# Solar powered tea picking robot

**Who needs it and why**
- Our university group studies the selective picking of premium tea. Hand pickers are scarce in the short spring season.
- We need a robot that straddles one row, finds single shoots and picks them whole. We build it ourselves and will keep changing it.

**Picking**
- One shoot a second on average while the robot stands
- At each stop: the hedge's full width, and 550 mm along it
- Shoots stand 800 to 900 mm above the ground; cutting a stem takes up to 15 N
- Shoots stay uncrushed, and what touches them can be washed

**Garden**
- Hedges 850 mm wide, in rows 1,420, 1,460 or 1,500 mm apart
- Wet soil: at most 20 kPa of ground pressure
- Slopes of 15 %, travel at 0.4 m/s
- Outdoors in sun and rain, 0 to 45 °C

**Size and mass**
- At most 2,400 mm across the row, 2,000 mm along it and 2,100 mm high; it may overhang the neighbouring hedges
- At most 450 kg

**Power**
- 48 V, 450 W on average, 8 hours a day, dull days included
- It charges from the sun, also when parked, and from the mains when needed

**People**
- One operator walks beside it
- Emergency stops to ISO 13850 at front and rear
- If it touches a person while travelling, it must stop without crushing them
- A place for a small laptop

**Volume and cost**
- Ten a year
- Parts and labour under €40,000 each

## Design

## What the garden loads

1. **Load cases.** At the limit of 450 kg the robot weighs 4,415 N. A 15 % slope takes 655 N, and soft soil, at 0.15 of the weight, about as much: 1,310 N of push. In a skid turn, with friction of 0.6, a leg carrying a quarter of the weight is pushed sideways with 0.6 × 1,104 = 660 N.

2. **Tracks, not wheels.** Four tyres with 150 x 150 mm of contact each would press with 4,415 / 0.09 m² = 49 kPa. Two 150 mm tracks on 1,020 mm of ground give 14 kPa. I buy a stock rubber track of 46 pitches of 60 mm. Each 12-tooth sprocket has a worm gearmotor of 125 N m. At 114.5 mm that pushes with 1,090 N, or 2,180 N for both, at 0.48 m/s. The drive key bears 10,000 N / (3 × 48 mm) = 69 MPa. The sprocket shaft runs in the reducer and in an outer flange bearing. The other wheels have sealed ball bearings behind lip seals.

## A portal that fits three row spacings

3. **Frame.** Two welded side frames carry pairs of 50 mm square tubes across the row. The legs are 80 x 60 x 2.5 tube in S235. The skid load bends one with 660 N × 912 mm = 602 N m, or about 40 MPa. The cross tubes have bolt holes 40 mm apart, so moving one or both frames inward turns 1,500 into 1,460 or 1,420 mm. Telescopic tubes would set any width, but would add play under the arms.

## A shoot a second

4. **Two Cartesian arms.** A 100 mm hop, lowering, cutting, opening, lifting and settling should take about 1.3 s, so one arm misses the target and two meet it. Jointed arms would also reach, but their price would strain the cost aim, and the head needs only three straight moves. Both arms share one pair of 40 x 80 slotted profiles with size 15 rails.

5. **One motor per bridge.** A second motor at the rear would mean two more servos and drives, so cost decides for one. A rack and a 36 mm pinion give 330 N; an arm of about 18 kg at 10 m/s² needs 180 N. The off-centre push, about 100 N m with the carriage at the rear, is held by block pairs 136 mm apart on both rails: 100 / (2 × 0.136) = 370 N each. Dowels keep the bridge square.

6. **Carriage and lift.** The belt gives the carriage 80 N; 6.4 kg at 10 m/s² needs 64 N. The lift has 75 N; 2.5 kg needs 25 N of weight and 25 N to accelerate. Its motor has a power-off brake, so the head stays up without current.

## Cutting without crushing

7. **Scissors and suction.** A gripper would carry every shoot to a tray; 500 mm each way at 1 m/s costs over a second. Instead, two blades snip the stem and a fan draws the shoot into a canister on the head. One servo pulls both jaws through a slider, so the stem isn't pushed aside. I estimate 22 to 39 N at the edge. The blades are hardened 420 steel; the jaws are 6061, to stay light.

8. **Air path.** A hood in the canister throws the shoots down into a clear tube above a flap, while the air turns back up to the fan. Nozzle, transfer tube and canister come apart at O-rings for washing.

9. **Emptying.** The head dips 100 mm between clear walls over a tray on the side frame. A higher part of the wall trips the flap, which saves a motor.

## Eight hours, even without sun

10. **Batteries.** The day takes 450 W × 8 h = 3,600 Wh. One 48 V 40 Ah pack holds 1,920 Wh, so there are two, low in the side frames.

11. **Roof.** Six 100 W panels lie on three faces. Laid flat they would be 1,710 mm long and reach out over the laptop shelf at head height. Folded at 50 degrees, the eaves stay within 1,310 mm. With the sun overhead they still give 200 + 400 × cos 50° = 457 W before losses.

12. **Cables, boards and stops.** Cable chains feed bridges and carriages; a free loop feeds each head. The drives sit on one removable plate in a cabinet outside the right frame. Four stop buttons, four foam bumpers and the radio's stop act on one safety relay. From 0.48 m/s, with 0.03 s of delay and a 0.3 s ramp, the robot stands within 87 mm; a bumper gives 100 mm.

## Making ten a year

Forming tools hardly pay at ten a year, so nearly all shapes suit general machines.
- **Frame:** sawn S235 tube and laser-cut plate, welded in a jig and powder coated
- **Covers, housings, cabinet:** laser-cut DC01 sheet, mostly folded
- **Track plates:** folded S355, tied by folded webs
- **Arm plates, sliders, jaws:** 6061 milled from plate or bar, anodised
- **Bridge channels:** sawn 6063 extrusion, the one section that isn't a stock shape
- **Canisters, caps, flaps:** sintered PA12; nozzles are printed in resin
- **Bought:** motors, rails, belts, tracks, bearings, panels, batteries, cameras, electronics

## Putting it together

1. Weld and coat the side frames; bolt on the cross tubes at the row's setting.
2. Build the track units on a bench and bolt them under the feet; add the bumpers.
3. Fit batteries, trays and sills, then the profiles with rails, rack and cameras.
4. Build each arm, ream and dowel its bridge square, and set it on its blocks.
5. Hang the cabinet; fit the roof with its panels. Tie the cables under the beams, then fit the covers and the cable chains.
6. Jog every axis and calibrate the cameras to the blades.

For service, with the robot propped up, the outer track plate comes off to free the wheels, and the trays lift out after two thumb screws each.

## Check against the brief

- **One shoot a second:** to be tested; about 0.65 s expected from two arms.
- **Finding single shoots:** to be tested with the two stereo cameras; the recognition software isn't in the model.
- **One operator:** to be tested; the tracks are to run only while the lever of a hand transmitter is held.
- **Reach:** met, 1,274 x 639 mm for both arms; at the narrowest setting longer buffer posts leave 1,194 mm across.
- **Shoot height:** met, about 750 to 1,000 mm.
- **15 N cut:** to be tested; 22 N is the lowest estimate.
- **Uncrushed, washable:** the parts come apart; shoot quality is to be tested.
- **Rows and hedge:** met. At the narrowest setting 984 mm stays free between the drives, and the cables under the beam hang at 974 mm.
- **Ground pressure:** met on average, 14 kPa at 450 kg; the peak under the tracks' ends is to be tested. On a 15 % slope it passes 20 kPa at that mass once the centre of mass is over 440 mm up, and with arms, cabinet and roof above 1,000 mm ours is. Longer or wider tracks must be worked out before release.
- **Slope and speed:** met by calculation, 2,180 N against 1,310 N, and 0.48 m/s.
- **Weather, 0 to 45 °C:** to be tested.
- **Size:** met, about 2,107 x 1,720 x 1,892 mm; a 150 mm deep bumper on the shelf will make it 1,870 mm long.
- **Mass:** my budget was 340 kg; the pieces add up to about 390 kg. Under the limit, to be weighed.
- **Power:** to be tested; on paper 3,840 Wh against 3,600 Wh. With no sun, 6 % is left for losses and ageing. Packs aged to 80 % hold only 3,072 Wh: either the roof is shown to bring the missing 528 Wh on a dull day, or larger packs must go in.
- **Charging:** met; the trackers stay live when the robot is parked, and each housing has a socket for a mains charger.
- **Emergency stops:** fitted at front and rear and on both housings, though the last two lack a yellow background and must each get a yellow plate behind the button; the stop function is to be tested against ISO 13850.
- **Contact with a person:** missed at the laptop shelf, which stands 40 mm further out than the front bumpers, and beside the bumpers, where the cross beams and the roof reach 205 mm further sideways, and the cabinet 232 mm. None of these has a switch; there it is up to the operator to stop the robot. Before release, foam bumpers wired to the safety relay must go on the shelf's outer edge and along both cross beams, as far out as the cabinet and so deep that even pressed in they stand out past the roof. They must leave the stop buttons, the sign and the laptop's place free. The model still lacks these added bumpers and the yellow plates. At the bumpers to be tested; 87 of 100 mm.
- **Laptop:** met, shelf 380 x 215 mm.
- **Cost:** not costed. Single bridge motors, stock tracks and mostly tool-free processes serve it, but parts and labour must still be added up against the €40,000.

Still open: the trays lie within the heads' reach, so software must keep the heads out. Fully lowered, open blades pass only about 5 mm over the battery housings; there the software must stop the lift higher, which the shoots at 800 mm allow. A stalled cut on a twig springs a blade by an estimated 0.55 mm, more than the 0.15 mm set between the edges. Stiffer blades, or a limit on the servo's force, must be worked out first.

design.py (build123d, millimetres) builds the pieces and their assembly, and ends with product, the parts list, where each made piece names the folder of its shop programs. Its other words: bodies: what moves as one, the first standing still; joins: how the copies of a body hold; joints: a tree, each at 0 in the pose drawn; flexible: thin and springy; stops: copies that meet at the end of a range; loops: pins that close a linkage; couples: gears, screws, belts and cables; springs: their two ends; cables: drawn only; order: each copy with the way it comes from, and how far; show: about six seconds of the product at work; yearly: how many are made in a year; spec: the ratings, loads, sizes and flows of such a product; drives: what moves each axis; tools: tool points with their payload; tolerances: datums, sizes and fits that matter, by piece. Part 1 of 6:

FILE: design.py
"""Solar tea-shoot picking robot: a tracked portal over one row, with two Cartesian arms under a roof of six panels.

x runs across the row, y along it (the sign faces -y), z up.
"""

import functools
import math
from contextlib import contextmanager

from build123d import *


# ---------------------------------------------------------------- Portal
LEG_X, LEG_Y = 750, 585
TUBE_W, TUBE_D, TUBE_WALL, LIGHT_WALL, TUBE_R = 80, 60, 2.5, 2, 4
FOOT_Z = 330
BEAM_BOTTOM, BEAM_TOP, BEAM_HALF, COVER_Y = 1000, 1190, 1040, 630
SHEET = 1.2
SIDE_HALF = LEG_Y - TUBE_D / 2
UPPER_BEAM_Z, LOWER_BEAM_Z, BOTTOM_BEAM_Z = 1080, 792, FOOT_Z + TUBE_D / 2
CROSS, CROSS_WALL, CROSS_R, CROSS_HALF = 50, 2, 3, 1020
CROSS_Z = (BEAM_BOTTOM + CROSS / 2, BEAM_TOP - SHEET - CROSS / 2)
# For rows of 1,460 or 1,420, one side frame or both go one hole in. Rails and roof stay: the sill's nut bars slide in their slots, the roof posts
# take the head plates' outer holes, and that side's end buffers go on standoffs one hole longer.
HOLE_STEP = 40
TRACK_HOLES, SETTINGS = [425 + HOLE_STEP * k for k in range(14)], (0, HOLE_STEP)
BEAM_SLEEVE_D, BEAM_SLEEVE_BORE = 14, 10.5  # the bolts clamp on sleeves through the tubes
HEAD_BOLTS = (TRACK_HOLES[6], TRACK_HOLES[12])
HEAD_T, HEAD_IN, HEAD_OUT, HEAD_TOP = 4, 125, 245, 188
HEAD_EAR, HEAD_EAR_Z = 282, (54, 132)  # carries the roof post at the narrow setting
CHEEK_IN, TUBE_FACE, WASHER_T = LEG_Y - CROSS / 2 - HEAD_T, LEG_Y + CROSS / 2, 2
GUSSET_DROP, GUSSET_IN_DROP, GUSSET_OUT_DROP = 88, 25, 12
STRIP_T, INNER_STRIP, OUTER_STRIP = 4, 96, 208
FOOT_W, FOOT_L, FOOT_T, FOOT_Y = 150, 130, 6, 570
FOOT_BOLT_X, FOOT_BOLT_Y = 56, 45
DRAIN = 6.6
RIVET_NUTS = {5: (7, 10, LIGHT_WALL), 6: (9, 12, TUBE_WALL)}  # hole, length as set, wall
COVER_SEAM, COVER_TOP, COVER_END = 1, 60, 70
COVER_SCREWS, COVER_SCREW_Z, SEAT_SCREWS = (42, 512, 1005), 1016, (100, 560)
COVER_TOP_SCREWS = (*SEAT_SCREWS, COVER_SCREWS[2])
SPACER_D, SPACER_L = 12, COVER_Y - SHEET - LEG_Y - CROSS / 2
SIGN_W, SIGN_H, SIGN_T, SIGN_X, SIGN_Z, SIGN_MARGIN = 466, 166, 2, 759, 1096, 18
SIGN_HOLES = [(i * (SIGN_W / 2 - SIGN_MARGIN), k * (SIGN_H / 2 - SIGN_MARGIN)) for i in (-1, 1) for k in (-1, 1)]
STOP_X, STOP_Z, STOP_HOLE = 450, 1094, 22.5  # IEC 60947-5-1 panel hole for 22 mm buttons
GUARD_W, GUARD_H, GUARD_D, GUARD_FLOOR = 64, 80, 28, 2
GLAND_THREAD, GLAND_HOLE, GLAND_BORE = 32, 32.5, 24  # M32 cable gland
BUNDLE_D, TIE_T, BEAM_TIE_W, BEAM_TIES = 25, 1.2, 4.8, (-450, -150, 150, 450)
CLINCH = {4: (5.4, 7.9), 5: (6.4, 8.7)}  # self-clinching nuts: hole, body
SHELF_W, SHELF_D, SHELF_T, SHELF_Y, SHELF_TOP, SHELF_PILOT = 380, 215, 21, -772, 990, 3
ARM_T, ARM_REACH, ARM_H, ARM_FLANGE, ARM_TIP, ARM_KNEE, ARM_WAIST = 3, 240, 130, 42, 30, 75, 60
ARM_LEG_SCREWS = [(x, down) for x in (-22, 22) for down in (22, 112)]
ARM_SHELF_SCREWS = [(x, out) for x in (-70, 70) for out in (80, 150, 220)]  # two rows: 250 N on the shelf's edge pulls each screw with 115 N

# ---------------------------------------------------------------- Battery housings and trays
BOX_W, BOX_L, BOX_H, BOX_X, BOX_Y, BOX_LIP, BOX_DRIP = 200, 680, 342, 60, 210, 20, 10
BEARER_W, BEARER_T = 40, 8
BOX_Z = FOOT_Z + TUBE_D + BEARER_T
BOX_BOLTS = [(x, y) for x in (-50, 50) for y in (-280, 280)]
BOX_SCREWS = [(y, z) for y in (-327, 327) for z in (50, 290)]
BOX_PORT_X, BOX_PORT_Z = 68, 312
BATTERY = (170, 500, 230)
BATTERY_EAR, POLE_X, POLE_Y, POLE_H = 3, 20, 200, 14
POLE_TOP = SHEET + BATTERY[2] + POLE_H
POLE_FUSE, POLE_FUSE_AT, POLE_LUG = (44, 40, 30), -34, 3
DIODE, DIODE_Z = (50, 20, 60), 100
DIODE_SCREWS = [DIODE_Z + k * (DIODE[2] / 2 + 6) for k in (-1, 1)]
TRAY_W, TRAY_L, TRAY_H, TRAY_T, TRAY_Y = 245, 210, 24, 2, -215
TRAY_ARMS, TRAY_ARM_W, TRAY_ARM_T, TRAY_PLAY, THUMB_SCREW_L = (-50, 50), 30, 3, 1, 8
TRAY_X, TRAY_Z = TRAY_W / 2 - TUBE_W / 2, LOWER_BEAM_Z + TUBE_D / 2 + TRAY_ARM_T
WALL_SCREWS, TRAY_SCREW_Z = (-80, 80), 15
WALL_T, WALL_FOOT, WALL_H, WALL_INSET, WALL_R = 3, 4, 147, 5, 6
TRIP_H, TRIP_END = 197, -20  # the trip wall stands higher where the flap's tab meets it, beside the way of the raised cutter
DUMP_Y, DUMP_DROP = -175, 100  # where a carriage stands, and how far its lift drops, to empty the canister

# ---------------------------------------------------------------- Track units
TRACK_W, TRACK_PITCH, TRACK_LINKS = 150, 60, 46  # a stock rubber track, with a steel drive bar at each pitch
TRACK_T, CORD, LUG_H = 12, 6, 14  # the cords, which keep the pitch, lie CORD outside the inner face
WINDOW_L, WINDOW_W, TOOTH_FLANK = 30, 14, 20  # the opening between two drive bars, at the cords
SPROCKET_TEETH, SPROCKET_T, TOOTH_H, TOOTH_PLAY = 12, 12, 14, 2
SPROCKET_R = round(SPROCKET_TEETH * TRACK_PITCH / math.pi) / 2  # its pitch circle
TRACK_R = SPROCKET_R - CORD
TRACK_RUN = (TRACK_LINKS - SPROCKET_TEETH) // 2  # pitches between the end wheels
WHEEL_Y, WHEEL_Z = TRACK_RUN * TRACK_PITCH / 2, TRACK_R + TRACK_T + LUG_H
GUIDE_GAP, GUIDE_W, GUIDE_H = 26, 12, 14
ROAD_D, ROAD_Y = 120, (-260, 0, 260)
ROAD_Z = WHEEL_Z - TRACK_R + ROAD_D / 2
RIM_W, RIM_EDGE, HUB_D, HUB_W, WHEEL_BORE = 24, 1, 66, 76, 41
IDLER_HOLES, IDLER_HOLE_D, IDLER_HOLE_R = 6, 50, 66
CARRIER_D, CARRIER_Z = 80, WHEEL_Z + TRACK_R - GUIDE_H - HUB_D / 2  # the upper run's ribs roll on its hub, at mid-span
BEARING_BORE, BEARING_D, BEARING_W, BEARING_SPAN = 20, 47, 14, 60  # 6204-2RS
LIP_SEAL_W, LIP_BITE = 7, 0.4  # DIN 3760 AS 25 x 47 x 7, packed with grease behind
PRESS, AXLE_PRESS = 0.02, 0.01
FORK = 160  # between the side plates
PLATE_T, PLATE_FLANGE, PLATE_HALF, PLATE_LOW, PLATE_LIP, LIP_HALF = 3, 48, 640, 58, 30, 440
PLATE_WINDOWS, PLATE_WINDOW_H, PLATE_WINDOW_Z = ((25, 95), (180, 360)), 145, 210
WEB_Y, WEB_Z, WEB_H, WEB_T, WEB_FLANGE, WEB_SCREW_Y, WEB_SCREWS = 120, 133, 134, TUBE_WALL, 32, 18, (-48, 48)
PLATE_TOP = FOOT_Z - FOOT_T
AXLE_COLLAR, AXLE_RELIEF, AXLE_THREAD, SLEEVE_D, SLEEVE_WALL, SLEEVE_EDGE = 26, 0.3, 22, 25, 2.5, 0.5
SLEEVE_L = (FORK - BEARING_SPAN) / 2
SHAFT_D, SHAFT_PLAY, SHAFT_IN, SHAFT_OUT = 25, 0.04, 218, 122
KEY_W, KEY_H, KEY_L, KEY_SINK = 8, 7, 56, 4  # DIN 6885 A 8 x 7
KEY_X, KEYWAY_W, KEYWAY_TOP = (0, 144), KEY_W + 0.08, SHAFT_D / 2 + KEY_H - KEY_SINK + 0.3
SPROCKET_HUB_D, SPROCKET_HUB_L, SET_SCREW_X = 50, 70, 23
FLANGE_BOLTS = [(a, b) for a in (-35, 35) for b in (-35, 35)]  # UCF205
FLANGE_T, INSERT_SCREW, SLEEVE_SCREW = 14, 31.5, 127
TENSION_LUG, TENSION_Y, TENSION_BOLT, SPANNER_WINDOW = (24, 16, 30), 45, 70, (60, 70)
SLACKEN, TAKE_UP = 15, 22  # how far the idler's slot lets it go back and forward
WORM_BOX, WORM_OFFSET, TRACK_MOTOR_D, TRACK_MOTOR_L = 120, 63, 108, 240
# A guard covers each end of a track and carries a bumper. This gives 100 after it has switched; from full speed the robot stands within 87.
FENDER_T, FENDER_Y, FENDER_LOW, FENDER_PLAY = 4, 690, 130, 6
BUMPER, BUMPER_Z, BUMPER_SCREWS = (170, 100, 150), 200, (-50, 50)

# ---------------------------------------------------------------- Cross rails
SILL_IN, SILL_OUT, SILL_T, SILL_HALF = 40, 90, 10, 550
SILL_Z = UPPER_BEAM_Z + TUBE_D / 2
SILL_SCREWS = [(x, y) for x in (-20, 20) for y in (-200, 200)]
RAIL_Y = 470
PROFILE_SCREWS_X = (-55, -75)
ANGLE_W, ANGLE_H, ANGLE_T, ANGLE_L, ANGLE_SCREWS = 50, 100, 5, 150, (-40, 40)
PROFILE_W, PROFILE_H, PROFILE_HALF = 40, 80, 840  # 40 x 80 profile with 8 mm slots
PROFILE_Z = SILL_Z + SILL_T
PROFILE_TOP = PROFILE_Z + PROFILE_H
SLOT, SLOT_LIP, SLOT_ROOM, SLOT_DEPTH, CORE, CORE_THREAD = 8.2, 4, 20, 12, 6.8, 18
NUT_W, NUT_T, NUT_BAR, NUT_PITCH = 13, 5, 40, 20
RAIL_W, RAIL_H, RAIL_PITCH, RAIL_GRIP, RAIL_HALF = 15, 15, 60, 9.7, 820  # size 15 profile rail
BLOCK_W, BLOCK_H, BLOCK_L, BLOCK_HOLES, SEAL, WIPE_L, WIPE = 34, 28, 61.4, 26, 4, 1, 0.7
RAIL_SCREWS = [RAIL_PITCH * k for k in range(-13, 14, 2)]
STRIP_HALF = 800
LEDGE_W, LEDGE_H, LEDGE_T = 20, 30, 4
MODULE, PINION_TEETH, RACK_W, RACK_H, RACK_HALF = 1.5, 24, 15, 17, 780
RACK_BACK = RAIL_Y + PROFILE_W / 2 + 1
RACK_HOLE, RACK_SCREWS = 6, [240 * k for k in range(-3, 4)]
PINION_R = MODULE * PINION_TEETH / 2
PINION_Y = RACK_BACK + RACK_H - MODULE + PINION_R
END_STOP_T, END_STOP_H = 12, 125
BUFFER_D, BUFFER_H, STUD_L, SHORT_POST, LONG_POST = 16, 10, 6, 10, 65
BRIDGE_BUFFER_D, BRIDGE_BUFFER_H = 20, 15  # a pair stops a bridge from full speed, and one its carriage
CAMERA_X, CAMERA, CAMERA_TILT, CAMERA_HOLES = (-280, 250), (124, 29, 26), 40, 95
CAMERA_BASE = 63  # between the lenses: short enough to range from 0.1 m, as the nearest shoot stands 0.16 m off
CAMERA_SHEET, CAMERA_FOOT, CAMERA_TAB, CAMERA_BRACKET_W, CAMERA_AT = 3, 36, 50, 110, 34

# ---------------------------------------------------------------- Bridges; u is measured inward from the bridge's back
BRIDGE_X = {"left": -720, "right": 600}
CARRIAGE_Y = {"left": 320, "right": 300}
SHOE_T, SHOE_OUT, SHOE_IN, SHOE_HALF, SHOE_NOSE, SHOE_NOSE_IN = 10, 80, 120, 35, 90, 38
SHOE_Z = PROFILE_TOP + BLOCK_H
SHOE_BLOCKS = (-48, 88)
CHANNEL_H, CHANNEL_D, CHANNEL_BACK, CHANNEL_WALL, CHANNEL_BOSS, CHANNEL_HALF = 100, 34, 8, 6, 14, 480
BRIDGE_Z = SHOE_Z + SHOE_T + CHANNEL_H / 2
CHANNEL_SCREWS, CAP_SCREWS = [(18, 13), (28, 13)], [(7, -43), (7, 43)]
CHANNEL_DOWEL_D, CHANNEL_DOWELS = 6, [(23, 0), (23, 26)]  # they keep the bridge square, which is driven at one end only
BRACE_L, BRACE_T, BRACE_FOOT_SCREWS, BRACE_BACK_SCREWS = 78, 10, (-22, -56), (-16, 26)
CAP_T, LID_U, LID_W, LID_T, LID_SCREWS = 8, 48, 80, 2, (-25, 25)
GEAR_FLANGE, GEAR_PILOT, GEAR_PCD, GEAR_SHAFT, GEAR_SHAFT_L = 60, 50, 70, 14, 40  # 60 mm servo flange
BRIDGE_GEAR_L, BRIDGE_SERVO_L, CARRIAGE_GEAR_L, CARRIAGE_SERVO_L = 95, 105, 56, 74
BELT_PITCH, BELT_W, BELT_T, BELT_TOOTH, BELT_GROOVE, BELT_PLD = 5, 15, 1.7, 2, 3.2, 0.57  # HTD 5M
CLAMP_TEETH, BELT_PINCH, TOOTH_ROOM = 6, 0.1, 0.2  # each belt clamp has so many teeth in mesh, and squeezes the belt's back
DRIVE_TEETH, DRIVE_Y, RETURN_Y, BELT_U = 28, -420, 445, 16
DRIVE_R = DRIVE_TEETH * BELT_PITCH / (2 * math.pi) - BELT_PLD
TRAVEL_RAIL_L, TRAVEL_RAIL_Y = 700, 30
TRAVEL_SCREWS = [TRAVEL_RAIL_Y + RAIL_PITCH * k for k in (-5.5, -3.5, -1.5, 1.5, 3.5, 5.5)]
TRAVEL_STOP, TRAVEL_STOP_U = (26, 15, 20), 24
TRAVEL_STOP_SCREWS = [(TRAVEL_STOP[1] / 2, z) for z in (-5, 5)]
TRAVEL_STOPS = {k: TRAVEL_RAIL_Y + k * (TRAVEL_RAIL_L / 2 + BRIDGE_BUFFER_H) for k in (-1, 1)}
SLIDER_U, SLIDER_BASE, SLIDER_T, SLIDER_HALF, WING_W = CHANNEL_BACK + BLOCK_H, 8, 20, 63, 9
WING_SCREWS = [(y, k * (CHANNEL_H - WING_W) / 2) for y in (-58, 58) for k in (-1, 1)]
ANCHOR_Y, ANCHOR_U, ANCHOR_Z, ANCHOR_SCREWS = 47.5, 9.2, (11, 36), [(-8, 30), (8, 30)]
ANCHOR_JAW, PINCH_SCREWS = (23, 27.5), [(12.5, -5), (12.5, 5)]
TENSIONER_T, TENSIONER_W, TENSIONER_Y, TENSIONER_THREAD, RETURN_SLOT = 5, 18, (-10, 24), 12, (-8, 6)
TENSIONER_U = CHANNEL_BACK + TENSIONER_T / 2
CHAIN_SHEET, CHAIN_Z, CHAIN_U, CHAIN_KNEE, CHAIN_SCREWS = 3, 1362, -58, -78, [(-10, -66), (10, -66)]
CHAIN_LANE, CHAIN_ANCHOR = {"left": -581, "right": -613}, {"left": 290, "right": 350}  # the right chain bends outside the left bridge's way
BRIDGE_CHAIN_U, BRIDGE_CHAIN_Y, CHAIN_D, CHAIN_SEAT_T = 18, -404, {"Cross": 28, "Bridge": 24}, 6
CHAIN_END_L, CHAIN_END_T, CHAIN_CHEEK, CHAIN_END_SCREWS = 24, 3, 2, (-6, 6)

# ---------------------------------------------------------------- Lifts; w is measured inward from the bar's outer face
CARRIAGE_U, CARRIAGE_T = SLIDER_U + SLIDER_T, 9
CARRIAGE_FRONT, CARRIAGE_REAR, CARRIAGE_TOP, CARRIAGE_STEP, CARRIAGE_BOTTOM, TONGUE = -82, 63, 1345, 1202, 1170, 14
LIFT_RAIL_W, LIFT_RAIL_H, LIFT_RAIL_PITCH, LIFT_RAIL_GRIP, LIFT_RAIL_L, LIFT_RAIL_Z = 12, 8, 25, 3.5, 450, 1378  # size 12 miniature rail
LIFT_BLOCK_W, LIFT_BLOCK_H, LIFT_BLOCK_L, LIFT_BLOCK_HOLES, LIFT_BLOCKS = 27, 13, 45.4, 20, (1205, 1305)
LIFT_SCREWS = [LIFT_RAIL_Z + LIFT_RAIL_PITCH * (k + 0.5) for k in range(-9, 9, 2)]
BAR_U = CARRIAGE_U + CARRIAGE_T + LIFT_BLOCK_H
BAR_T, BAR_W, BAR_BOTTOM, BAR_TOP = 20, 30, 1120, 1615
LIFT_DOWN, LIFT_UP = 238, 12  # lowered, the blades pass over the battery housings
LIFT_FLANGE, LIFT_PILOT, LIFT_PCD, LIFT_SHAFT, LIFT_SHAFT_L, LIFT_GEAR_L, LIFT_SERVO_L = 42, 30, 46, 10, 37, 45, 115
LIFT_PITCH, LIFT_BELT_T, LIFT_TOOTH, LIFT_GROOVE, LIFT_PLD = 3, 1.3, 1.1, 1.8, 0.38  # GT 3M: thin enough to bend back round the small rollers
LIFT_TEETH, LIFT_PULLEY, ROLLER_D, LIFT_TENSION, LIFT_BELT_W = 32, (-58, 1215), 22, 3, (-3, 12)
LIFT_R = LIFT_TEETH * LIFT_PITCH / (2 * math.pi) - LIFT_PLD
CLAMP_Z, CLAMP_H, CLAMP_T, CLAMP_SCREWS, PAD_T = (1155, 1590), CLAMP_TEETH * LIFT_PITCH, 3, [(16, -5), (16, 5)], 3
PAD_HEEL = PAD_T + LIFT_BELT_T - BELT_PINCH
ROLLER_Y, ROLLER_DZ = -BAR_W / 2 - PAD_T - LIFT_BELT_T - ROLLER_D / 2, LIFT_R + LIFT_BELT_T + ROLLER_D / 2
STOP_T, STOP_W, STOP_OUT, STOP_SCREWS, STOP_BUFFER = 12, 22, 27, (5, 15), (-17, 11)
STOP_BLOCK_Z = (CARRIAGE_STEP - LIFT_UP - BUFFER_H - STOP_T / 2, CARRIAGE_TOP + LIFT_DOWN + BUFFER_H + STOP_T / 2)
MAST_Y, MAST_W, MAST_T, MAST_SCREWS, MAST_TOP = -74, 24, 5, (1303, 1328), 1490
HEAD_CABLE_D, HEAD_LOOP_R = 6.5, 60  # the head's cable stands in a free loop between the mast and the bar's upper clip
CLIP_Z, CLIP_W, CLIP_T, CLIP_REACH = (1440, 1608), 10, 1.2, 10
CLIP_RISE = CLIP_T + HEAD_CABLE_D / 2

# ---------------------------------------------------------------- Cutters; h is measured up from the jaw pivots
PIVOT_Z = 1059
HEAD_SHEET, HEAD_HALF, HEAD_LIP, HEAD_HIGH, HEAD_LOW, HEAD_TONGUE = 3, 48, 12, 86, -8, (10, -28)
HEAD_SCREWS, HEAD_WINDOWS = (72, 80), [(24, 70, 20), (24, 46, 20), (-22, 57, 20), (0, 34, 16)]
DOWEL_D, HEAD_DOWELS = 4, [(k * 9, sum(HEAD_SCREWS) / 2) for k in (-1, 1)]  # they clock the cutter on its bar
JAW_Y, JAW_W, JAW_T, JAW_L, JAW_FOOT, JAW_PIN, JAW_WIDE = 30, 8, 11.7, 52, (5, 42), 30, 9
JAW_FACE = -HEAD_SHEET - 0.3 - JAW_T
JAW_HOLES, BLADE_SCREWS, BLADE_SET = (-11, -21, -38), [(-8, -47), (1, -47)], 1.2  # slots set the gap between the two edges
PIN_D, PIN_THREAD, BUSH_D, LINK_W, HORN_T = 4, 3, 5.5, 8, 4
LINK_PIN_L, JAW_PIN_L, LINK_BUSH_L, JAW_BUSH_L = 5, 20, 4, 10  # stock lengths of the shoulders and bushes
LINK_PLAY = 0.3  # end play under a pin's head; 0.18 is left on the thickest link, anodised
LINK_T = LINK_PIN_L - LINK_PLAY
PIN_THREAD_L, BUSH_PRESS = 4, 0.05
LINK_L, ROD_L, CRANK_L = 26, 61, 25  # the crank nears its dead centre as the edges close, and presses each with 22 to 39 N
YOKE_PIN, YOKE_HALF, YOKE_H, YOKE_CORNER, YOKE_EAR, YOKE_ROD = 14, 18.5, 10, 7.5, -6, (-19.5, 15)
YOKE_LUG, YOKE_LUG_T = LINK_PIN_L / 2, 6  # the lug stands aside, so that the rod pulls over the middle of the rail
MINI_RAIL_W, MINI_RAIL_H, MINI_RAIL_L, MINI_RAIL_AT, MINI_PITCH, MINI_GRIP = 7, 4.8, 40, -6, 15, 2.5  # size 7 miniature rail
MINI_BLOCK_W, MINI_BLOCK_H, MINI_BLOCK_L = 17, 8, 22.5
MINI_HOLES = [(y, h) for y in (-6, 6) for h in (-4, 4)]
SERVO_W, SERVO_AT, SERVO_TOP, SERVO_FLANGE, SERVO_SHAFT_H = -14, 57, -9.5, -17.5, 47
SERVO, SERVO_EAR = (20, 38, 40), 2.5  # standard servo, holes 48 x 10
SERVO_HOLES = [(SERVO_W + a, SERVO_AT + b) for a in (-5, 5) for b in (-24, 24)]
POST_L, POST_T, POST_SCREW_Y = 18, 7.6, -32
KEEPER_T, KEEPER_W, KEEPER_RISE, KEEPER_TAIL, KEEPER_SCREWS = 1.5, 12, 18, 18, (17.5, 24.5)
# A spring under each keeper turns its jaw outward with 22 to 37 N mm, as the cut does: the linkage's play never opens, and the edges keep their time
JAW_WIRE, JAW_SPRING_ID, JAW_COILS, JAW_SPRING_LEG, JAW_SPRING_END, JAW_SPRING_HOLE, JAW_WIND = 0.8, 5, 6, 6.5, 1.8, 1, 45
BLADE_T, BLADE_R, BLADE_FOLDS, BLADE_EDGE = 2, 3, ((35, 14), (38, 5)), (9, 31)
BLADE_SHOULDER, BLADE_THROAT = -48, 3  # the arm is 14 deep where it leaves the jaw, and its inside corner is round
BLADE_LINES, BLADE_LINE = [12.5 + 3 * k for k in range(6)], (0.2, 0.3, 11)  # engraved down the flank: width, depth, length
BLADE_BEVEL = {"lower": 25, "upper": 55}  # a keen blade against a stout one, as on bypass shears
BLADE_KNEE, BLADE_PASS = {"lower": -59.25, "upper": -57}, 1.5  # like scissors, each edge goes so far past the middle

# ---------------------------------------------------------------- Suction
MOUTH_W, MOUTH_H, MOUTH_D, NOZZLE_WALL = 20, -65, 28, 2
NOZZLE_SCREWS = [(-13, 8), (13, 8)]
DUCT_D, DUCT_WALL, DUCT_LEAN, DUCT_R, DUCT_START, DUCT_H, SOCKET = 40, 2, 20, 120, 30, -6, 12
CAN_W, CAN_Y, CAN_Z = 64, -80, 1186
DUCT_W = CAN_W - DUCT_R * (1 - math.cos(math.radians(DUCT_LEAN))) - DUCT_START * math.sin(math.radians(DUCT_LEAN))
DUCT_RISE = DUCT_START * math.cos(math.radians(DUCT_LEAN)) + DUCT_R * math.sin(math.radians(DUCT_LEAN))
DUCT_END = CAN_Z + SOCKET - PIVOT_Z - DUCT_H - DUCT_RISE
CAN_D, CAN_BORE, CAN_TAPER, CAN_TOP_D, CAN_SEAT, CAN_SHOULDER, CAN_LEDGE, CAN_H = 54, 50, 40, 64, 56, 122, 136, 200
HOOD_Y, HOOD_T, HOOD_R, HOOD_TOP, HOOD_LIP = -4, 1.5, 22, 108, 42  # the wall that turns the shoots downward
SCREEN_HOLE, SCREEN_PITCH = 4.4, 5.2
BRANCH_D, BRANCH_Z, BRANCH_KNEE, BRANCH_R = 46, 104, 30, 32
SOCKET_D, SOCKET_PLAY, DUCT_EDGE, DUCT_RING_CORD, DUCT_GROOVE = 48, 0.4, 0.5, 2, (43.2, 2.7)  # the tube pulls out of two ISO 3601 O-rings, for washing
SIGHT_D, SIGHT_WALL, SIGHT_L, GLUE_GAP = 50, 2, 62, 0.2
CAN_TIES, CAN_TIE_W = {"Small": (CAN_D, (43, 116)), "Large": (CAN_TOP_D, (150,))}, 3.6
TIED_CABLE, TIED_Z = -(CAN_TOP_D + HEAD_CABLE_D) / 2, CAN_TIES["Large"][1][0]
COLLAR_D, COLLAR_H, COLLAR_SEAT = 58, 12, 3
COLLAR_Z = CAN_Z + SOCKET - SIGHT_L - COLLAR_SEAT
FLAP_T, FLAP_HINGE, FLAP_OPEN, KNUCKLE_R, KNUCKLES, TAB_L = 4, 35, 85, 3.5, (6.3, 9.1, 9.5, 12.5), 26
SPRING_WIRE, SPRING_ID, SPRING_LEG, SPRING_COILS, SPRING_WIND = 0.9, 4, 11, 12, 60  # shut, it presses with 35 N mm
SCREEN_T, FAN_D, FAN_H, FAN_CAP_SPIGOT, FAN_CAP_T, FAN_CAP_SCREW = 0.8, 55.6, 50, 11.6, 3, 193
FAN_RING, FAN_RING_CORD = 50, 2  # ISO 3601 O-ring, squeezed by a fifth
RIB_T, RIB_FRONT, RIB_H, RIB_Z, RIB_SCREWS, RIB_WEB, RIB_POCKET = 8, -125, 90, 1200, (-22, 22), 4, 5
RIB_HOLE_Y, RIB_HOLES = -113, (-5, 5)  # a pair of holes in each outer pocket
RING_Z, RING_W, RING_T = (-6, 6), 8, 2.5
HEAD_BOARD, BOARD_T, HEAD_BOARD_Z, HEAD_BOARD_HOLES, BOARD_BOSS = (26, 68), 1.6, 164, (-29, 29), 38
HEAD_PLUGS, PLUG_H = {"fan": 20, "supply": -9, "servo": -19}, 10  # Micro-Fit 3.0, 5 A a contact

# ---------------------------------------------------------------- Cabinet
CABINET_X, CABINET_D, CABINET_HALF, CABINET_Z, CABINET_H, CABINET_LIP, END_LIP = 877, 180, 300, 1045, 475, 22, 18
CABINET_SCREWS, CABINET_POST, CABINET_STUD = [(y, z) for y in (-200, 200) for z in (1180, 1400)], 20, 8
DOOR_RIM, DOOR_GAP, GASKET_W, GASKET_T, GASKET_Y, DOOR_OFF = 12, 2, 12, 4, 286, 2.9  # the shut door squeezes its foam by a quarter
DOOR_X, DOOR_OPEN, GASKET_IN = CABINET_X + CABINET_D + DOOR_OFF, 100, SHEET + END_LIP / 2
# Screws along the top and bottom edges too, so that the foam can't bow the door away
DOOR_SCREWS = {"shell": [(-GASKET_Y, z) for z in (1130, 1435)],
               **{edge: [(y, z) for y in (-100, 100)] for edge, z in (("floor", CABINET_Z + GASKET_IN), ("top", CABINET_Z + CABINET_H - GASKET_IN))}}
DOOR_HOLES = sum(DOOR_SCREWS.values(), [])
RAIN_FOOT, RAIN_SLOPE, RAIN_L = (138, 158), 25, 34
DOOR_AXIS, DOOR_HINGES, LEAF_H, LEAF_T, LEAF_PIN = (1043, 308), (1090, 1425), 40, 4, 5
LEAF_WALL_X, LEAF_DOOR_Y, LEAF_SCREWS = 1018, 262, (-10, 10)
COOLER, COOLER_H, COOLER_HOLES, COOLER_AT = 92, 25, 82.5, (90, 235)  # standard 92 mm fan
VENT_D, VENT_AT, FILTER, FILTER_T = 88, (80, 420), 97, 10  # the air leaves under the roof
SWITCH_X, SWITCH_Z, SWITCH_BODY, RESET_X, RESET_Z = 940, 1150, (50, 50, 55), 985, 1205
RADIO, RADIO_AT, SOUNDER_AT = (70, 110, 36), (90, -190), (140, 60)  # both hang under the floor, out of the rain
HANGER_T, HANGER_W, HANGER_TOP = 6, 50, 1420
PANEL_PLATE, PANEL_PLATE_T = (540, 432), 6
GLAND_X, REAR_GLANDS, FRONT_GLANDS = 1020, (1480, 1370, 1318, 1266), (1170, 1125, 1080)
EAR_T, EAR_L = 2, 12
# Each unit: its width, height and depth, and where its copies stand on the mounting plate
UNITS = {
    "Servo drive": ((36, 120, 80), [(-170 + 45 * k, 1420) for k in range(6)]),
    "Track drive": ((45, 130, 80), [(108, 1415), (162, 1415)]),
    "Fuse block": ((50, 120, 45), [(-238, 1420)]),
    "Solar isolator": ((50, 90, 70), [(238, 1420)]),
    "Charge tracker": ((60, 100, 45), [(40 + 70 * k, 1265) for k in range(3)]),
    "Charge fuse block": ((36, 80, 60), [(240, 1265)]),
    "Vision computer": ((130, 110, 60), [(-65, 1265)]),
    "Logic converter": ((60, 100, 40), [(-180, 1265)]),
    "Servo converter": ((50, 100, 30), [(-242, 1265)]),
    "Main breaker": ((36, 80, 70), [(160, 1120)]),
    "Contactor": ((45, 80, 80), [(-5, 1120), (-55, 1120)]),
    "Precharge relay": ((23, 80, 70), [(-97, 1120)]),
    "Safety relay": ((23, 90, 95), [(-130, 1125)]),
    "Terminal block": ((100, 50, 45), [(80, 1120)]),
}
IO_BOARD, IO_BOARD_AT, IO_POST = (100, 70), (-212, 1125), 15
IO_PLUGS = {"24 V": (-28, 27), "7.4 V": (28, 27), "USB": (0, -31), "left head": (-27, -27), "right head": (27, -27)}
IO_HOLES = [(a, b) for a in (-45, 45) for b in (-30, 30)]

# ---------------------------------------------------------------- Roof; s runs down a slope from the knee
ROOF_TOP, ROOF_HALF, SLOPE = 1874, 288, 50
PANEL_L, PANEL_W, PANEL_T, PANEL_RIM, PANEL_SEAM_RIM = 1040, 570, 3, 17, 30
CELL_COLUMNS, CELL_ROWS, RIBBON_ROWS, CELL_GAP, FILM = 9, 4, 20, 3.5, 0.4
SPAR, SPAR_WALL, SPAR_R = 25, 2, 2.5
SPAR_DEPTH = PANEL_T + SPAR / 2
KNEE_CUT = SPAR_DEPTH * math.tan(math.radians(SLOPE / 2))
ROOF_POST_D, ROOF_POST_WALL, ROOF_POST_X, ROOF_POST_BOTTOM = 22, 2, 960, 1035
ROOF_POST_Y = CHEEK_IN - ROOF_POST_D / 2
HOOP_X = ROOF_POST_X - ROOF_POST_D / 2 - SPAR / 2
PURLIN_L, KNEE_PURLIN = HOOP_X - SPAR, 32
COS, SIN = math.cos(math.radians(SLOPE)), math.sin(math.radians(SLOPE))
ROOF_BOLT_S = (ROOF_POST_Y - ROOF_HALF + SPAR_DEPTH * SIN) / COS
ROOF_BOLT_Z = ROOF_TOP - ROOF_BOLT_S * SIN - SPAR_DEPTH * COS
ROOF_POST_TOP = ROOF_BOLT_Z + (SPAR / 2 - 2) / COS
CRUSH_SLEEVE_D, POST_PLUG_H, POST_PLUG_L, POST_PLUG_RIB = 9, 3, 12, 0.3
SADDLE_Z, SADDLE_HOLES, SADDLE_T, SADDLE_W, SADDLE_NIP = (1066, 1120), (-HOLE_STEP / 2, HOLE_STEP / 2), 2, 16, 0.5
POST_BOLT_Z = sum(SADDLE_Z) / 2  # a bolt through each post carries the roof, and holds it down in wind
KNEE_BRACE, KNEE_BRACE_AT = (260, 16, 3), 140
JUNCTION_S, JUNCTION, PLUG_S, PLUG_X, PLUG_D, PLUG_L = 425, (76, 22, 14), 270, 15, 15, 110
COIL_S, COIL_R = 300, 135

# ---------------------------------------------------------------- Standard sizes
PITCH = {2: 0.4, 2.5: 0.45, 3: 0.5, 4: 0.7, 5: 0.8, 6: 1, 8: 1.25, 10: 1.5, 22: 1.5, 32: 1.5}
CLEAR = {2: 2.4, 2.5: 2.9, 3: 3.4, 4: 4.5, 5: 5.5, 6: 6.6, 8: 9, 10: 11}
TAP_DRILL = {2: 1.6, 2.5: 2.05, 3: 2.5, 4: 3.3, 5: 4.2, 6: 5, 8: 6.8, 10: 8.5}
PILOT = {2.9: 2.3, 4.2: 3.2}
CAP_HEAD = {2: (3.8, 1.5), 3: (5.5, 2.5), 4: (7, 3), 5: (8.5, 4), 6: (10, 5), 8: (13, 6), 10: (16, 8)}  # ISO 4762: head, key
BUTTON_HEAD = {3: (5.7, 1.65, 2), 4: (7.6, 2.2, 2.5), 5: (9.5, 2.75, 3), 6: (10.5, 3.3, 4)}  # ISO 7380: head, height, key
PAN_HEAD = {2.9: (5.5, 2.4), 4.2: (8, 3.5)}
HEXAGON = {3: (5.5, 2.4, 4), 4: (7, 3.2, 5), 6: (10, 5.2, 7), 8: (13, 6.8, 9.2), 10: (16, 8.4, 11.4)}  # across flats, nut, lock nut

EAST, WEST, REAR, FRONT, UP, DOWN = (1, 0, 0), (-1, 0, 0), (0, 1, 0), (0, -1, 0), (0, 0, 1), (0, 0, -1)
ORIGIN, BOTH, CUT = (0, 0, 0), (-1, 1), Mode.SUBTRACT
FROM_BASE = (Align.CENTER, Align.CENTER, Align.MIN)
ALONG_Y = Plane(ORIGIN, x_dir=EAST, z_dir=FRONT)  # sketches in x and z


# ================================================================ Features
def block(xs, ys, zs, mode=Mode.ADD):
    """A box between two values on each axis."""
    with Locations((sum(xs) / 2, sum(ys) / 2, sum(zs) / 2)):
        Box(abs(xs[1] - xs[0]), abs(ys[1] - ys[0]), abs(zs[1] - zs[0]), mode=mode)


def span(size, middle=0):
    return middle - size / 2, middle + size / 2


def boss(d, points, way, length, mode=Mode.ADD):
    """Cylinders that start at the points and run along way."""
    with Locations(*[Plane(p, z_dir=way).location for p in points]):
        Cylinder(d / 2, length, align=FROM_BASE, mode=mode)


def drill(d, points, way, depth):
    boss(d, points, way, depth, CUT)


def tap_blind(size, points, way, depth):
    """A thread of that depth, with its core hole three pitches deeper."""
    drill(size, points, way, depth)
    drill(TAP_DRILL[size], points, way, depth + 3 * PITCH[size])


def prism(plane, outline, start, end, radius=0, mode=Mode.ADD):
    """A polygon in the plane, extruded from start to end along its normal."""
    with BuildSketch(plane.offset(start), mode=Mode.PRIVATE) as sketch:
        with BuildLine():
            Polyline(*outline, close=True)
        make_face()
        if radius:
            fillet(sketch.vertices(), radius)
    extrude(sketch.sketch, amount=end - start, dir=plane.z_dir, mode=mode)


def slab(plane, xs, ys, start, end, radius=0, mode=Mode.ADD):
    """A rectangle with round corners, extruded."""
    prism(plane, [(xs[0], ys[0]), (xs[1], ys[0]), (xs[1], ys[1]), (xs[0], ys[1])], start, end, radius, mode)


def hexagon(flats, start, end, plane=Plane.XY, mode=Mode.ADD):
    corner = flats / math.sqrt(3)
    prism(plane, [polar(corner, 60 * k) for k in range(6)], start, end, mode=mode)


def turned(outline, mode=Mode.ADD):
    """An outline of (radius, z), revolved about z."""
    with BuildSketch(Plane.XZ, mode=Mode.PRIVATE) as sketch:
        with BuildLine():
            Polyline(*outline, close=True)
        make_face()
    revolve(sketch.sketch, Axis.Z, mode=mode)


def box_tube(plane, w, h, wall, radius, start, end):
    slab(plane, span(w), span(h), start, end, radius)
    slab(plane, span(w - 2 * wall), span(h - 2 * wall), start, end, radius - wall, CUT)


def flange(a, b, out, up, t, folds, radius=None):
    """An edge flange. a and b end the edge on the sheet's upper face; each fold is (degrees upward, flat length after it)."""
    radius, a, b = radius or t, Vector(a), Vector(b)
    at, heading = Vector(0, 0), 0
    with BuildSketch(Plane(a, x_dir=out, z_dir=Vector(out).cross(Vector(up))), mode=Mode.PRIVATE) as section:
        with BuildLine():
            Line(at, at - Vector(0, t))
            for angle, length in folds:
                normals = [Vector(polar(1, heading + 90 + angle * k / 2)) for k in range(3)]
                reach = radius if angle > 0 else -radius - t
                centre = at + normals[0] * reach
                heading += angle
                run = Vector(polar(length, heading))
                for r in (reach, reach + t):
                    ThreePointArc(*[centre - n * r for n in normals])
                    Line(centre - normals[2] * r, centre - normals[2] * r + run)
                at = centre - normals[2] * reach + run
            Line(at, at - normals[2] * t)
        make_face()
    extrude(section.sketch, amount=(b - a).length, dir=b - a)


def polar(r, degrees):
    return r * math.cos(math.radians(degrees)), r * math.sin(math.radians(degrees))


def square(pitch):
    return [(a * pitch / 2, b * pitch / 2) for a in BOTH for b in BOTH]


def on_top(holes, h):
    return [(x, y, h) for x, y in holes]


def bolt_circle(d):
    return square(d / math.sqrt(2))


def mirrored(part, plane):
    with BuildPart() as other:
        add(part)
        mirror(about=plane, mode=Mode.REPLACE)
    return other.part


# ================================================================ Portal
def make_leg():
    with BuildPart() as leg:
        box_tube(Plane.XY, TUBE_W, TUBE_D, TUBE_WALL, TUBE_R, 0, BEAM_BOTTOM - FOOT_Z)
    return leg.part


def make_shelf_leg():
    with BuildPart() as leg:
        add(make_leg())
        drill(RIVET_NUTS[6][0], [(x, -TUBE_D / 2, SHELF_TOP - SHELF_T - down - FOOT_Z) for x, down in ARM_LEG_SCREWS], REAR, TUBE_WALL)
    return leg.part


def side_beam(half=SIDE_HALF, wall=LIGHT_WALL):
    box_tube(ALONG_Y, TUBE_W, TUBE_D, wall, TUBE_R, -half, half)
    drill(DRAIN, [(0, 0, -TUBE_D / 2)], UP, wall)


def make_upper_side_beam():
    with BuildPart() as beam:
        side_beam(CHEEK_IN, TUBE_WALL)
        drill(RIVET_NUTS[6][0], [(x, y, TUBE_D / 2) for x, y in SILL_SCREWS], DOWN, TUBE_WALL)
        drill(RIVET_NUTS[6][0], [(-TUBE_W / 2, k * RAIL_Y + y, 0) for k in BOTH for y in ANGLE_SCREWS], EAST, TUBE_WALL)
    return beam.part


def make_lower_side_beam():
    with BuildPart() as beam:
        side_beam()
    return beam.part


def make_bottom_side_beam():
    with BuildPart() as beam:
        side_beam()
    return beam.part


def make_head_plate():
    """The cross tubes are laid against it from outside; x runs outward from the leg, y up from its top."""
    half, (low, high), posts = TUBE_W / 2, HEAD_EAR_Z, [ROOF_POST_X - LEG_X + inward for inward in SETTINGS]
    with BuildPart() as plate:
        prism(Plane.XY, [(-HEAD_IN, HEAD_TOP), (-HEAD_IN, -GUSSET_IN_DROP), (-half, -GUSSET_DROP), (-half, 0), (half, 0),
                         (half, -GUSSET_DROP), (HEAD_OUT, -GUSSET_OUT_DROP), (HEAD_OUT, low), (HEAD_EAR, low), (HEAD_EAR, high), (HEAD_OUT, high), (HEAD_OUT, HEAD_TOP)], *span(HEAD_T))
        drill(CLEAR[10], [(x - LEG_X, z - BEAM_BOTTOM, HEAD_T / 2) for x in HEAD_BOLTS for z in CROSS_Z], DOWN, HEAD_T)
        drill(4, [(x, z - BEAM_BOTTOM, HEAD_T / 2) for x in {post + dx for post in posts for dx in SADDLE_HOLES} for z in SADDLE_Z], DOWN, HEAD_T)
        drill(CLEAR[6], [(x, POST_BOLT_Z - BEAM_BOTTOM, HEAD_T / 2) for x in posts], DOWN, HEAD_T)
    return plate.part


def gusset_plate(reach, drop):
    """The outer face of a gusset; it ends under the lower cross tube."""
    with BuildPart() as plate:
        prism(Plane.XY, [(TUBE_W / 2, 0), (TUBE_W / 2, -GUSSET_DROP), (reach, -drop), (reach, 0)], *span(HEAD_T))
    return plate.part


def make_inner_gusset_plate():
    return gusset_plate(HEAD_IN, GUSSET_IN_DROP)


def make_outer_gusset_plate():
    return gusset_plate(HEAD_OUT, GUSSET_OUT_DROP)


def make_inner_gusset_strip():
    with BuildPart() as strip:
        Box(INNER_STRIP, CROSS, STRIP_T)
    return strip.part


def make_outer_gusset_strip():
    with BuildPart() as strip:
        Box(OUTER_STRIP, CROSS, STRIP_T)
    return strip.part


def make_foot_plate():
    with BuildPart() as plate:
        slab(Plane.XY, span(FOOT_W), span(FOOT_L), -FOOT_T, 0, 6)
        drill(CLEAR[10], [(i * FOOT_BOLT_X, k * FOOT_BOLT_Y, 0) for i in BOTH for k in BOTH] + [ORIGIN], DOWN, FOOT_T)
    return plate.part


def make_bearer():
    with BuildPart() as bearer:
        block(span(BOX_W), span(BEARER_W), (-BEARER_T, 0))
        drill(6, [(x, 0, 0) for x in {x for x, _ in BOX_BOLTS}], DOWN, BEARER_T)
    return bearer.part


def make_upper_cross_tube():
    with BuildPart() as tube:
        box_tube(Plane.YZ, CROSS, CROSS, CROSS_WALL, CROSS_R, -CROSS_HALF, CROSS_HALF)
        drill(BEAM_SLEEVE_D + 0.2, [(k * x, -CROSS / 2, 0) for k in BOTH for x in TRACK_HOLES], REAR, CROSS)
        drill(RIVET_NUTS[5][0], [(k * x, 0, CROSS / 2) for k in BOTH for x in COVER_TOP_SCREWS], DOWN, CROSS_WALL)
    return tube.part


def make_lower_cross_tube():
    with BuildPart() as tube:
        box_tube(Plane.YZ, CROSS, CROSS, CROSS_WALL, CROSS_R, -CROSS_HALF, CROSS_HALF)
        drill(BEAM_SLEEVE_D + 0.2, [(k * (x - inward), -CROSS / 2, 0) for k in BOTH for x in HEAD_BOLTS for inward in SETTINGS], REAR, CROSS)
        drill(RIVET_NUTS[5][0], [(k * x, -CROSS / 2, COVER_SCREW_Z - CROSS_Z[0]) for k in BOTH for x in COVER_SCREWS], REAR, CROSS_WALL)
    return tube.part


def make_beam_sleeve():
    with BuildPart() as sleeve:
        Cylinder(BEAM_SLEEVE_D / 2, CROSS)
        Cylinder(BEAM_SLEEVE_BORE / 2, CROSS, mode=CUT)
    return sleeve.part


def make_rivet_nut(size):  # its flush head and the bulge behind the wall
    d, length, wall = RIVET_NUTS[size]
    with BuildPart() as nut:
        boss(d, [ORIGIN], DOWN, length)
        drill(size, [ORIGIN], DOWN, length)
        drill(CLEAR[size], [ORIGIN], DOWN, wall)
    return nut.part


def make_clinch_nut(size):
    hole, body = CLINCH[size]
    with BuildPart() as nut:
        turned([(size / 2, -0.9), (hole / 2, -0.9), (hole / 2, 0), (body / 2, 0), (body / 2, 2), (size / 2, 2)])
    return nut.part


@functools.cache
def beam_cover():
    """Half of a beam's face; the origin is at the foot of the seam, on the outside."""
    end, top = BEAM_HALF - 2 * SHEET, BEAM_TOP - BEAM_BOTTOM - 2 * SHEET
    with BuildPart() as cover:
        block((COVER_SEAM, end), (0, SHEET), (0, top))
        flange((COVER_SEAM, SHEET, top), (end, SHEET, top), UP, REAR, SHEET, [(90, COVER_TOP - 2 * SHEET)])
        flange((end, SHEET, 0), (end, SHEET, top), EAST, REAR, SHEET, [(90, COVER_END - 2 * SHEET)])
        drill(CLEAR[6], [(x, 0, COVER_SCREW_Z - BEAM_BOTTOM) for x in COVER_SCREWS], REAR, SHEET)
        drill(CLEAR[6], [(x, COVER_Y - LEG_Y, BEAM_TOP - BEAM_BOTTOM) for x in COVER_TOP_SCREWS], DOWN, SHEET)
    return cover.part


def make_left_beam_cover():
    return mirrored(beam_cover(), Plane.YZ)


def make_right_beam_cover():
    with BuildPart() as cover:
        add(beam_cover())
        drill(STOP_HOLE, [(STOP_X, 0, STOP_Z - BEAM_BOTTOM)], REAR, SHEET)
    return cover.part


def make_sign_cover():
    with BuildPart() as cover:
        add(make_right_beam_cover())
        drill(CLEAR[4], [(SIGN_X + x, 0, SIGN_Z - BEAM_BOTTOM + z) for x, z in SIGN_HOLES], REAR, SHEET)
    return cover.part


def make_beam_tie():
    """Round the lower cross tube and the bundle under it; the origin is on the tube's underside."""
    with BuildPart() as tie:
        for grow, mode in ((TIE_T, Mode.ADD), (0, CUT)):
            half = [(CROSS / 2 + grow, CROSS + grow), (CROSS / 2 + grow, -grow / 3), (BUNDLE_D / 3 + grow / 2, -BUNDLE_D - grow)]
            prism(Plane.YZ, half + [(-y, z) for y, z in reversed(half)], *span(BEAM_TIE_W), CROSS_R + grow, mode)
        block(span(BEAM_TIE_W + 3), (-CROSS / 2 - 6, -CROSS / 2), (4, 11))
    return tie.part

def make_chain_seat():
    """Takes the fixed ends of both cross chains, under two of the cover's screws."""
    with BuildPart() as seat:
        slab(Plane.XY, (SEAT_SCREWS[0] - 15, SEAT_SCREWS[1] + 15), (-COVER_Y, COVER_TOP - COVER_Y), 0, CHAIN_SEAT_T, 3)
        drill(CLEAR[6], [(x, -LEG_Y, 0) for x in SEAT_SCREWS], UP, CHAIN_SEAT_T)
        drill(4, [(CHAIN_ANCHOR[side] + x, y, 0) for side, y in CHAIN_LANE.items() for x in CHAIN_END_SCREWS], UP, CHAIN_SEAT_T)
    return seat.part


def make_spacer():
    with BuildPart() as spacer:
        boss(SPACER_D, [ORIGIN], UP, SPACER_L)
        drill(CLEAR[5], [ORIGIN], UP, SPACER_L)
    return spacer.part


def make_sign():
    with BuildPart() as sign:
        slab(Plane.XY, span(SIGN_W), span(SIGN_H), 0, SIGN_T, 3)
        drill(CLEAR[4], [(x, y, 0) for x, y in SIGN_HOLES], UP, SIGN_T)
    return sign.part


def make_shelf():
    with BuildPart() as shelf:
        slab(Plane.XY, span(SHELF_W), span(SHELF_D), 0, SHELF_T, 12)
        drill(SHELF_PILOT, [(x, -LEG_Y - TUBE_D / 2 - y - SHELF_Y, 0) for x, y in ARM_SHELF_SCREWS], UP, 16)
    return shelf.part


def make_shelf_arm():
    """One of a pair, at either edge of the leg, flanged outward under the shelf. The origin is the middle of the leg's face."""
    inset, face = 2 * ARM_T, -TUBE_W / 2
    with BuildPart() as arm:
        prism(Plane.YZ, [(-inset, -inset), (-ARM_REACH, -inset), (-ARM_REACH, -ARM_TIP), (-ARM_KNEE, -ARM_WAIST), (-ARM_TIP, -ARM_H), (-inset, -ARM_H)], face, face + ARM_T)
        flange((face, -ARM_REACH, -inset), (face, -ARM_TIP, -inset), UP, WEST, ARM_T, [(90, ARM_FLANGE - ARM_T)])
        flange((face + ARM_T, -inset, -ARM_H), (face + ARM_T, -inset, -inset), REAR, EAST, ARM_T, [(90, -face - inset - COVER_SEAM)])
        drill(CLEAR[6], [(x, 0, -z) for x, z in ARM_LEG_SCREWS if x < 0], FRONT, ARM_T)
        drill(CLEAR[4], [(x, -y, 0) for x, y in ARM_SHELF_SCREWS if x < 0], DOWN, ARM_T)
    return arm.part


def make_outer_shelf_arm():
    return mirrored(make_shelf_arm(), Plane.YZ)


def make_stop_button():
    with BuildPart() as button:
        turned([(0, -14), (11, -14), (11, 0), (14.5, 0), (14.5, 10), (10, 10), (10, 17), (20, 18), (20, 25), (17, 29), (9, 31.5), (0, 32)])
    return button.part


def make_contact_block():
    with BuildPart() as contacts:
        slab(Plane.XY, span(30), span(38), -44, 0, 3)
        drill(22, [ORIGIN], DOWN, 15)
    return contacts.part


def make_stop_guard():
    with BuildPart() as guard:
        slab(Plane.XY, span(GUARD_W), span(GUARD_H), 0, GUARD_D, 26)
        slab(Plane.XY, span(GUARD_W - 10), span(GUARD_H - 12), GUARD_FLOOR, GUARD_D, 22, CUT)
        block(span(GUARD_W), span(34), (14, GUARD_D), CUT)
        drill(STOP_HOLE, [ORIGIN], UP, GUARD_FLOOR)
    return guard.part


def make_charge_socket():
    with BuildPart() as socket:
        boss(22, [ORIGIN], DOWN, 14)
        slab(Plane.XY, span(46), span(28), 0, 8, 5)
    return socket.part


def make_socket_nut():
    with BuildPart() as nut:
        hexagon(28, -6, 0)
        drill(22, [ORIGIN], DOWN, 6)
    return nut.part


def make_cable_gland():
    with BuildPart() as gland:
        turned([(0, -10), (GLAND_THREAD / 2, -10), (GLAND_THREAD / 2, 10), (18, 10), (18, 24), (14, 30), (0, 30)])
        hexagon(36, 0, 5)
        drill(GLAND_BORE, [(0, 0, -10)], UP, 40)
    return gland.part


def make_gland_nut():
    with BuildPart() as nut:
        hexagon(38, -6, 0)
        drill(GLAND_THREAD, [ORIGIN], DOWN, 6)
    return nut.part


# ================================================================ Battery housings and trays
def make_battery_box():
    """Floor and both ends, with lips for the wall and the cover."""
    x, y, top = BOX_W / 2 - 3 * SHEET, BOX_L / 2 - 2 * SHEET, BOX_H - SHEET
    with BuildPart() as box:
        block((-x, x), (-y, y), (0, SHEET))
        for k in BOTH:
            flange((-x, k * y, SHEET), (x, k * y, SHEET), (0, k, 0), UP, SHEET, [(90, top - 2 * SHEET)])
            for i in BOTH:
                flange((i * x, k * (y + SHEET), BOX_LIP + 10), (i * x, k * (y + SHEET), top - 3), (i, 0, 0), (0, -k, 0), SHEET, [(90, BOX_LIP)])
        for i in BOTH:
            drill(PILOT[4.2], [(i * (BOX_W / 2 - SHEET), v, z) for v, z in BOX_SCREWS], (-i, 0, 0), SHEET)
        drill(CLEAR[6], [(u, v, 0) for u, v in BOX_BOLTS], UP, SHEET)
        drill(STOP_HOLE, [(i * BOX_PORT_X, -BOX_L / 2, BOX_PORT_Z) for i in BOTH], REAR, SHEET)
        drill(GLAND_HOLE, [(0, BOX_L / 2, BOX_PORT_Z)], FRONT, SHEET)
        drill(CLEAR[4], [(0, -BOX_L / 2, z) for z in DIODE_SCREWS], REAR, SHEET)
    return box.part


def make_battery_box_wall():
    with BuildPart() as wall:
        block((-BOX_W / 2, SHEET - BOX_W / 2), span(BOX_L), (SHEET / 2, BOX_H - SHEET))
        drill(CLEAR[5], [(-BOX_W / 2, y, z) for y, z in BOX_SCREWS], EAST, SHEET)
    return wall.part


def make_battery_box_cover():
    """Its top overhangs both ends, and drips clear of the wall."""
    face, top = BOX_W / 2 - SHEET, BOX_H - 2 * SHEET
    with BuildPart() as cover:
        block((face, BOX_W / 2), span(BOX_L + BOX_DRIP), (0, top))
        flange((face, -(BOX_L + BOX_DRIP) / 2, top), (face, (BOX_L + BOX_DRIP) / 2, top), UP, WEST, SHEET, [(90, BOX_W - SHEET), (90, BOX_DRIP)])
        drill(CLEAR[5], [(face, y, z) for y, z in BOX_SCREWS], EAST, SHEET)
    return cover.part


def make_battery():
    w, length, h = BATTERY
    with BuildPart() as battery:
        slab(Plane.XY, span(w), span(length), 0, h, 8)
        slab(Plane.XY, span(w - 30), span(length + 90), 0, BATTERY_EAR, 6)
        drill(CLEAR[6], [(x, y, 0) for x, y in BOX_BOLTS], UP, BATTERY_EAR)
        boss(16, [(k * POLE_X, POLE_Y, h) for k in BOTH], UP, POLE_H)
        drill(8, [(k * POLE_X, POLE_Y, h + POLE_H) for k in BOTH], DOWN, POLE_H - 2)
    return battery.part


def make_pole_fuse():
    """Two covered fuses on one lug, which is bolted to the plus pole: no lead leaves a battery unfused."""
    w, length, h = POLE_FUSE
    with BuildPart() as fuse:
        slab(Plane.XY, span(20), (POLE_FUSE_AT, 10), 0, POLE_LUG, 4)
        slab(Plane.XY, span(w), span(length, POLE_FUSE_AT), 0, h, 4)
        drill(CLEAR[8], [ORIGIN], UP, POLE_LUG)
    return fuse.part


def make_charge_diode():
    """Lets the charger's current in and none out, so that the socket's pins are dead."""
    w, depth, h = DIODE
    with BuildPart() as diode:
        block(span(w), (0, depth), span(h))
        block(span(30), (0, EAR_T), span(h + 2 * EAR_L))
        drill(CLEAR[4], [(0, 0, z - DIODE_Z) for z in DIODE_SCREWS], REAR, EAR_T)
    return diode.part


def make_tray():
    x, y = TRAY_W / 2 - 2 * TRAY_T, TRAY_L / 2 - 2 * TRAY_T
    with BuildPart() as tray:
        block((-x, x), (-y, y), (0, TRAY_T))
        for k in BOTH:
            flange((k * x, -y, TRAY_T), (k * x, y, TRAY_T), (k, 0, 0), UP, TRAY_T, [(90, TRAY_H - 2 * TRAY_T)])
            flange((-x, k * y, TRAY_T), (x, k * y, TRAY_T), (0, k, 0), UP, TRAY_T, [(90, TRAY_H - 2 * TRAY_T)])
        drill(CLINCH[5][0], [(-TRAY_W / 2, v, TRAY_SCREW_Z) for v in TRAY_ARMS], EAST, TRAY_T)
        drill(CLEAR[4], [(TRAY_W / 2, v, TRAY_SCREW_Z) for v in WALL_SCREWS], WEST, TRAY_T)
    return tray.part


def make_tray_arm():
    """The tray lies in two of these. Its thumb screws drop into the notches, so it goes in one way round only."""
    xs, ys = (TRAY_ARM_T - TRAY_W / 2, TRAY_W / 2 + WALL_T + TRAY_PLAY - TRAY_ARM_T), span(TRAY_ARM_W)
    with BuildPart() as arm:
        block(xs, ys, (-TRAY_ARM_T, 0))
        for k, x in zip(BOTH, xs):
            flange((x, ys[0], 0), (x, ys[1], 0), (k, 0, 0), UP, TRAY_ARM_T, [(90, TRAY_H - TRAY_ARM_T)])
        with BuildSketch(Plane.YZ.offset(-TRAY_W / 2)):
            with Locations((0, TRAY_H)):
                SlotCenterToCenter(2 * (TRAY_H - TRAY_SCREW_Z), CLEAR[6], rotation=90)
        extrude(amount=-TRAY_ARM_T, mode=CUT)
    return arm.part


def make_trip_wall():
    """Its upper edge catches the flap's tab as the bridge runs out over the tray."""
    y = TRAY_L / 2
    with BuildPart() as wall:
        prism(Plane.YZ, [(-y, WALL_FOOT), (y, WALL_FOOT), (y, WALL_H), (TRIP_END, WALL_H), (TRIP_END, TRIP_H), (-y, TRIP_H)], *span(WALL_T), WALL_R)
        drill(CLEAR[5], [(-WALL_T / 2, v, TRAY_SCREW_Z) for v in WALL_SCREWS], EAST, WALL_T)
    return wall.part


def make_tray_wall():
    """Stands in the tray round its other three sides. Its ends reach over the rim, and are cemented to the trip wall."""
    face, y = WALL_INSET + 2 * WALL_T - TRAY_W / 2, TRAY_L / 2 - WALL_INSET - WALL_T - WALL_R
    with BuildPart() as wall:
        block((face - WALL_T, face), (-y, y), (TRAY_T, WALL_H))
        for k in BOTH:
            flange((face, k * y, TRAY_T), (face, k * y, WALL_H), (0, k, 0), EAST, WALL_T, [(90, TRAY_W / 2 - face - WALL_R)], WALL_R)
        slab(ALONG_Y, (TRAY_W / 2 - WALL_INSET, TRAY_W), (-TRAY_H, TRAY_H + 1), *span(TRAY_L), TRAY_T, CUT)
    return wall.part


def make_thumb_screw():
    with BuildPart() as screw:
        turned([(0, -THUMB_SCREW_L), (2.5, -THUMB_SCREW_L), (2.5, 0), (5, 0), (5, 7), (10, 7), (10, 11), (0, 11)])
    return screw.part


# ================================================================ Track units
WEB_HOLES = [(k * (WEB_Y + WEB_SCREW_Y), WEB_Z + z) for k in BOTH for z in WEB_SCREWS]
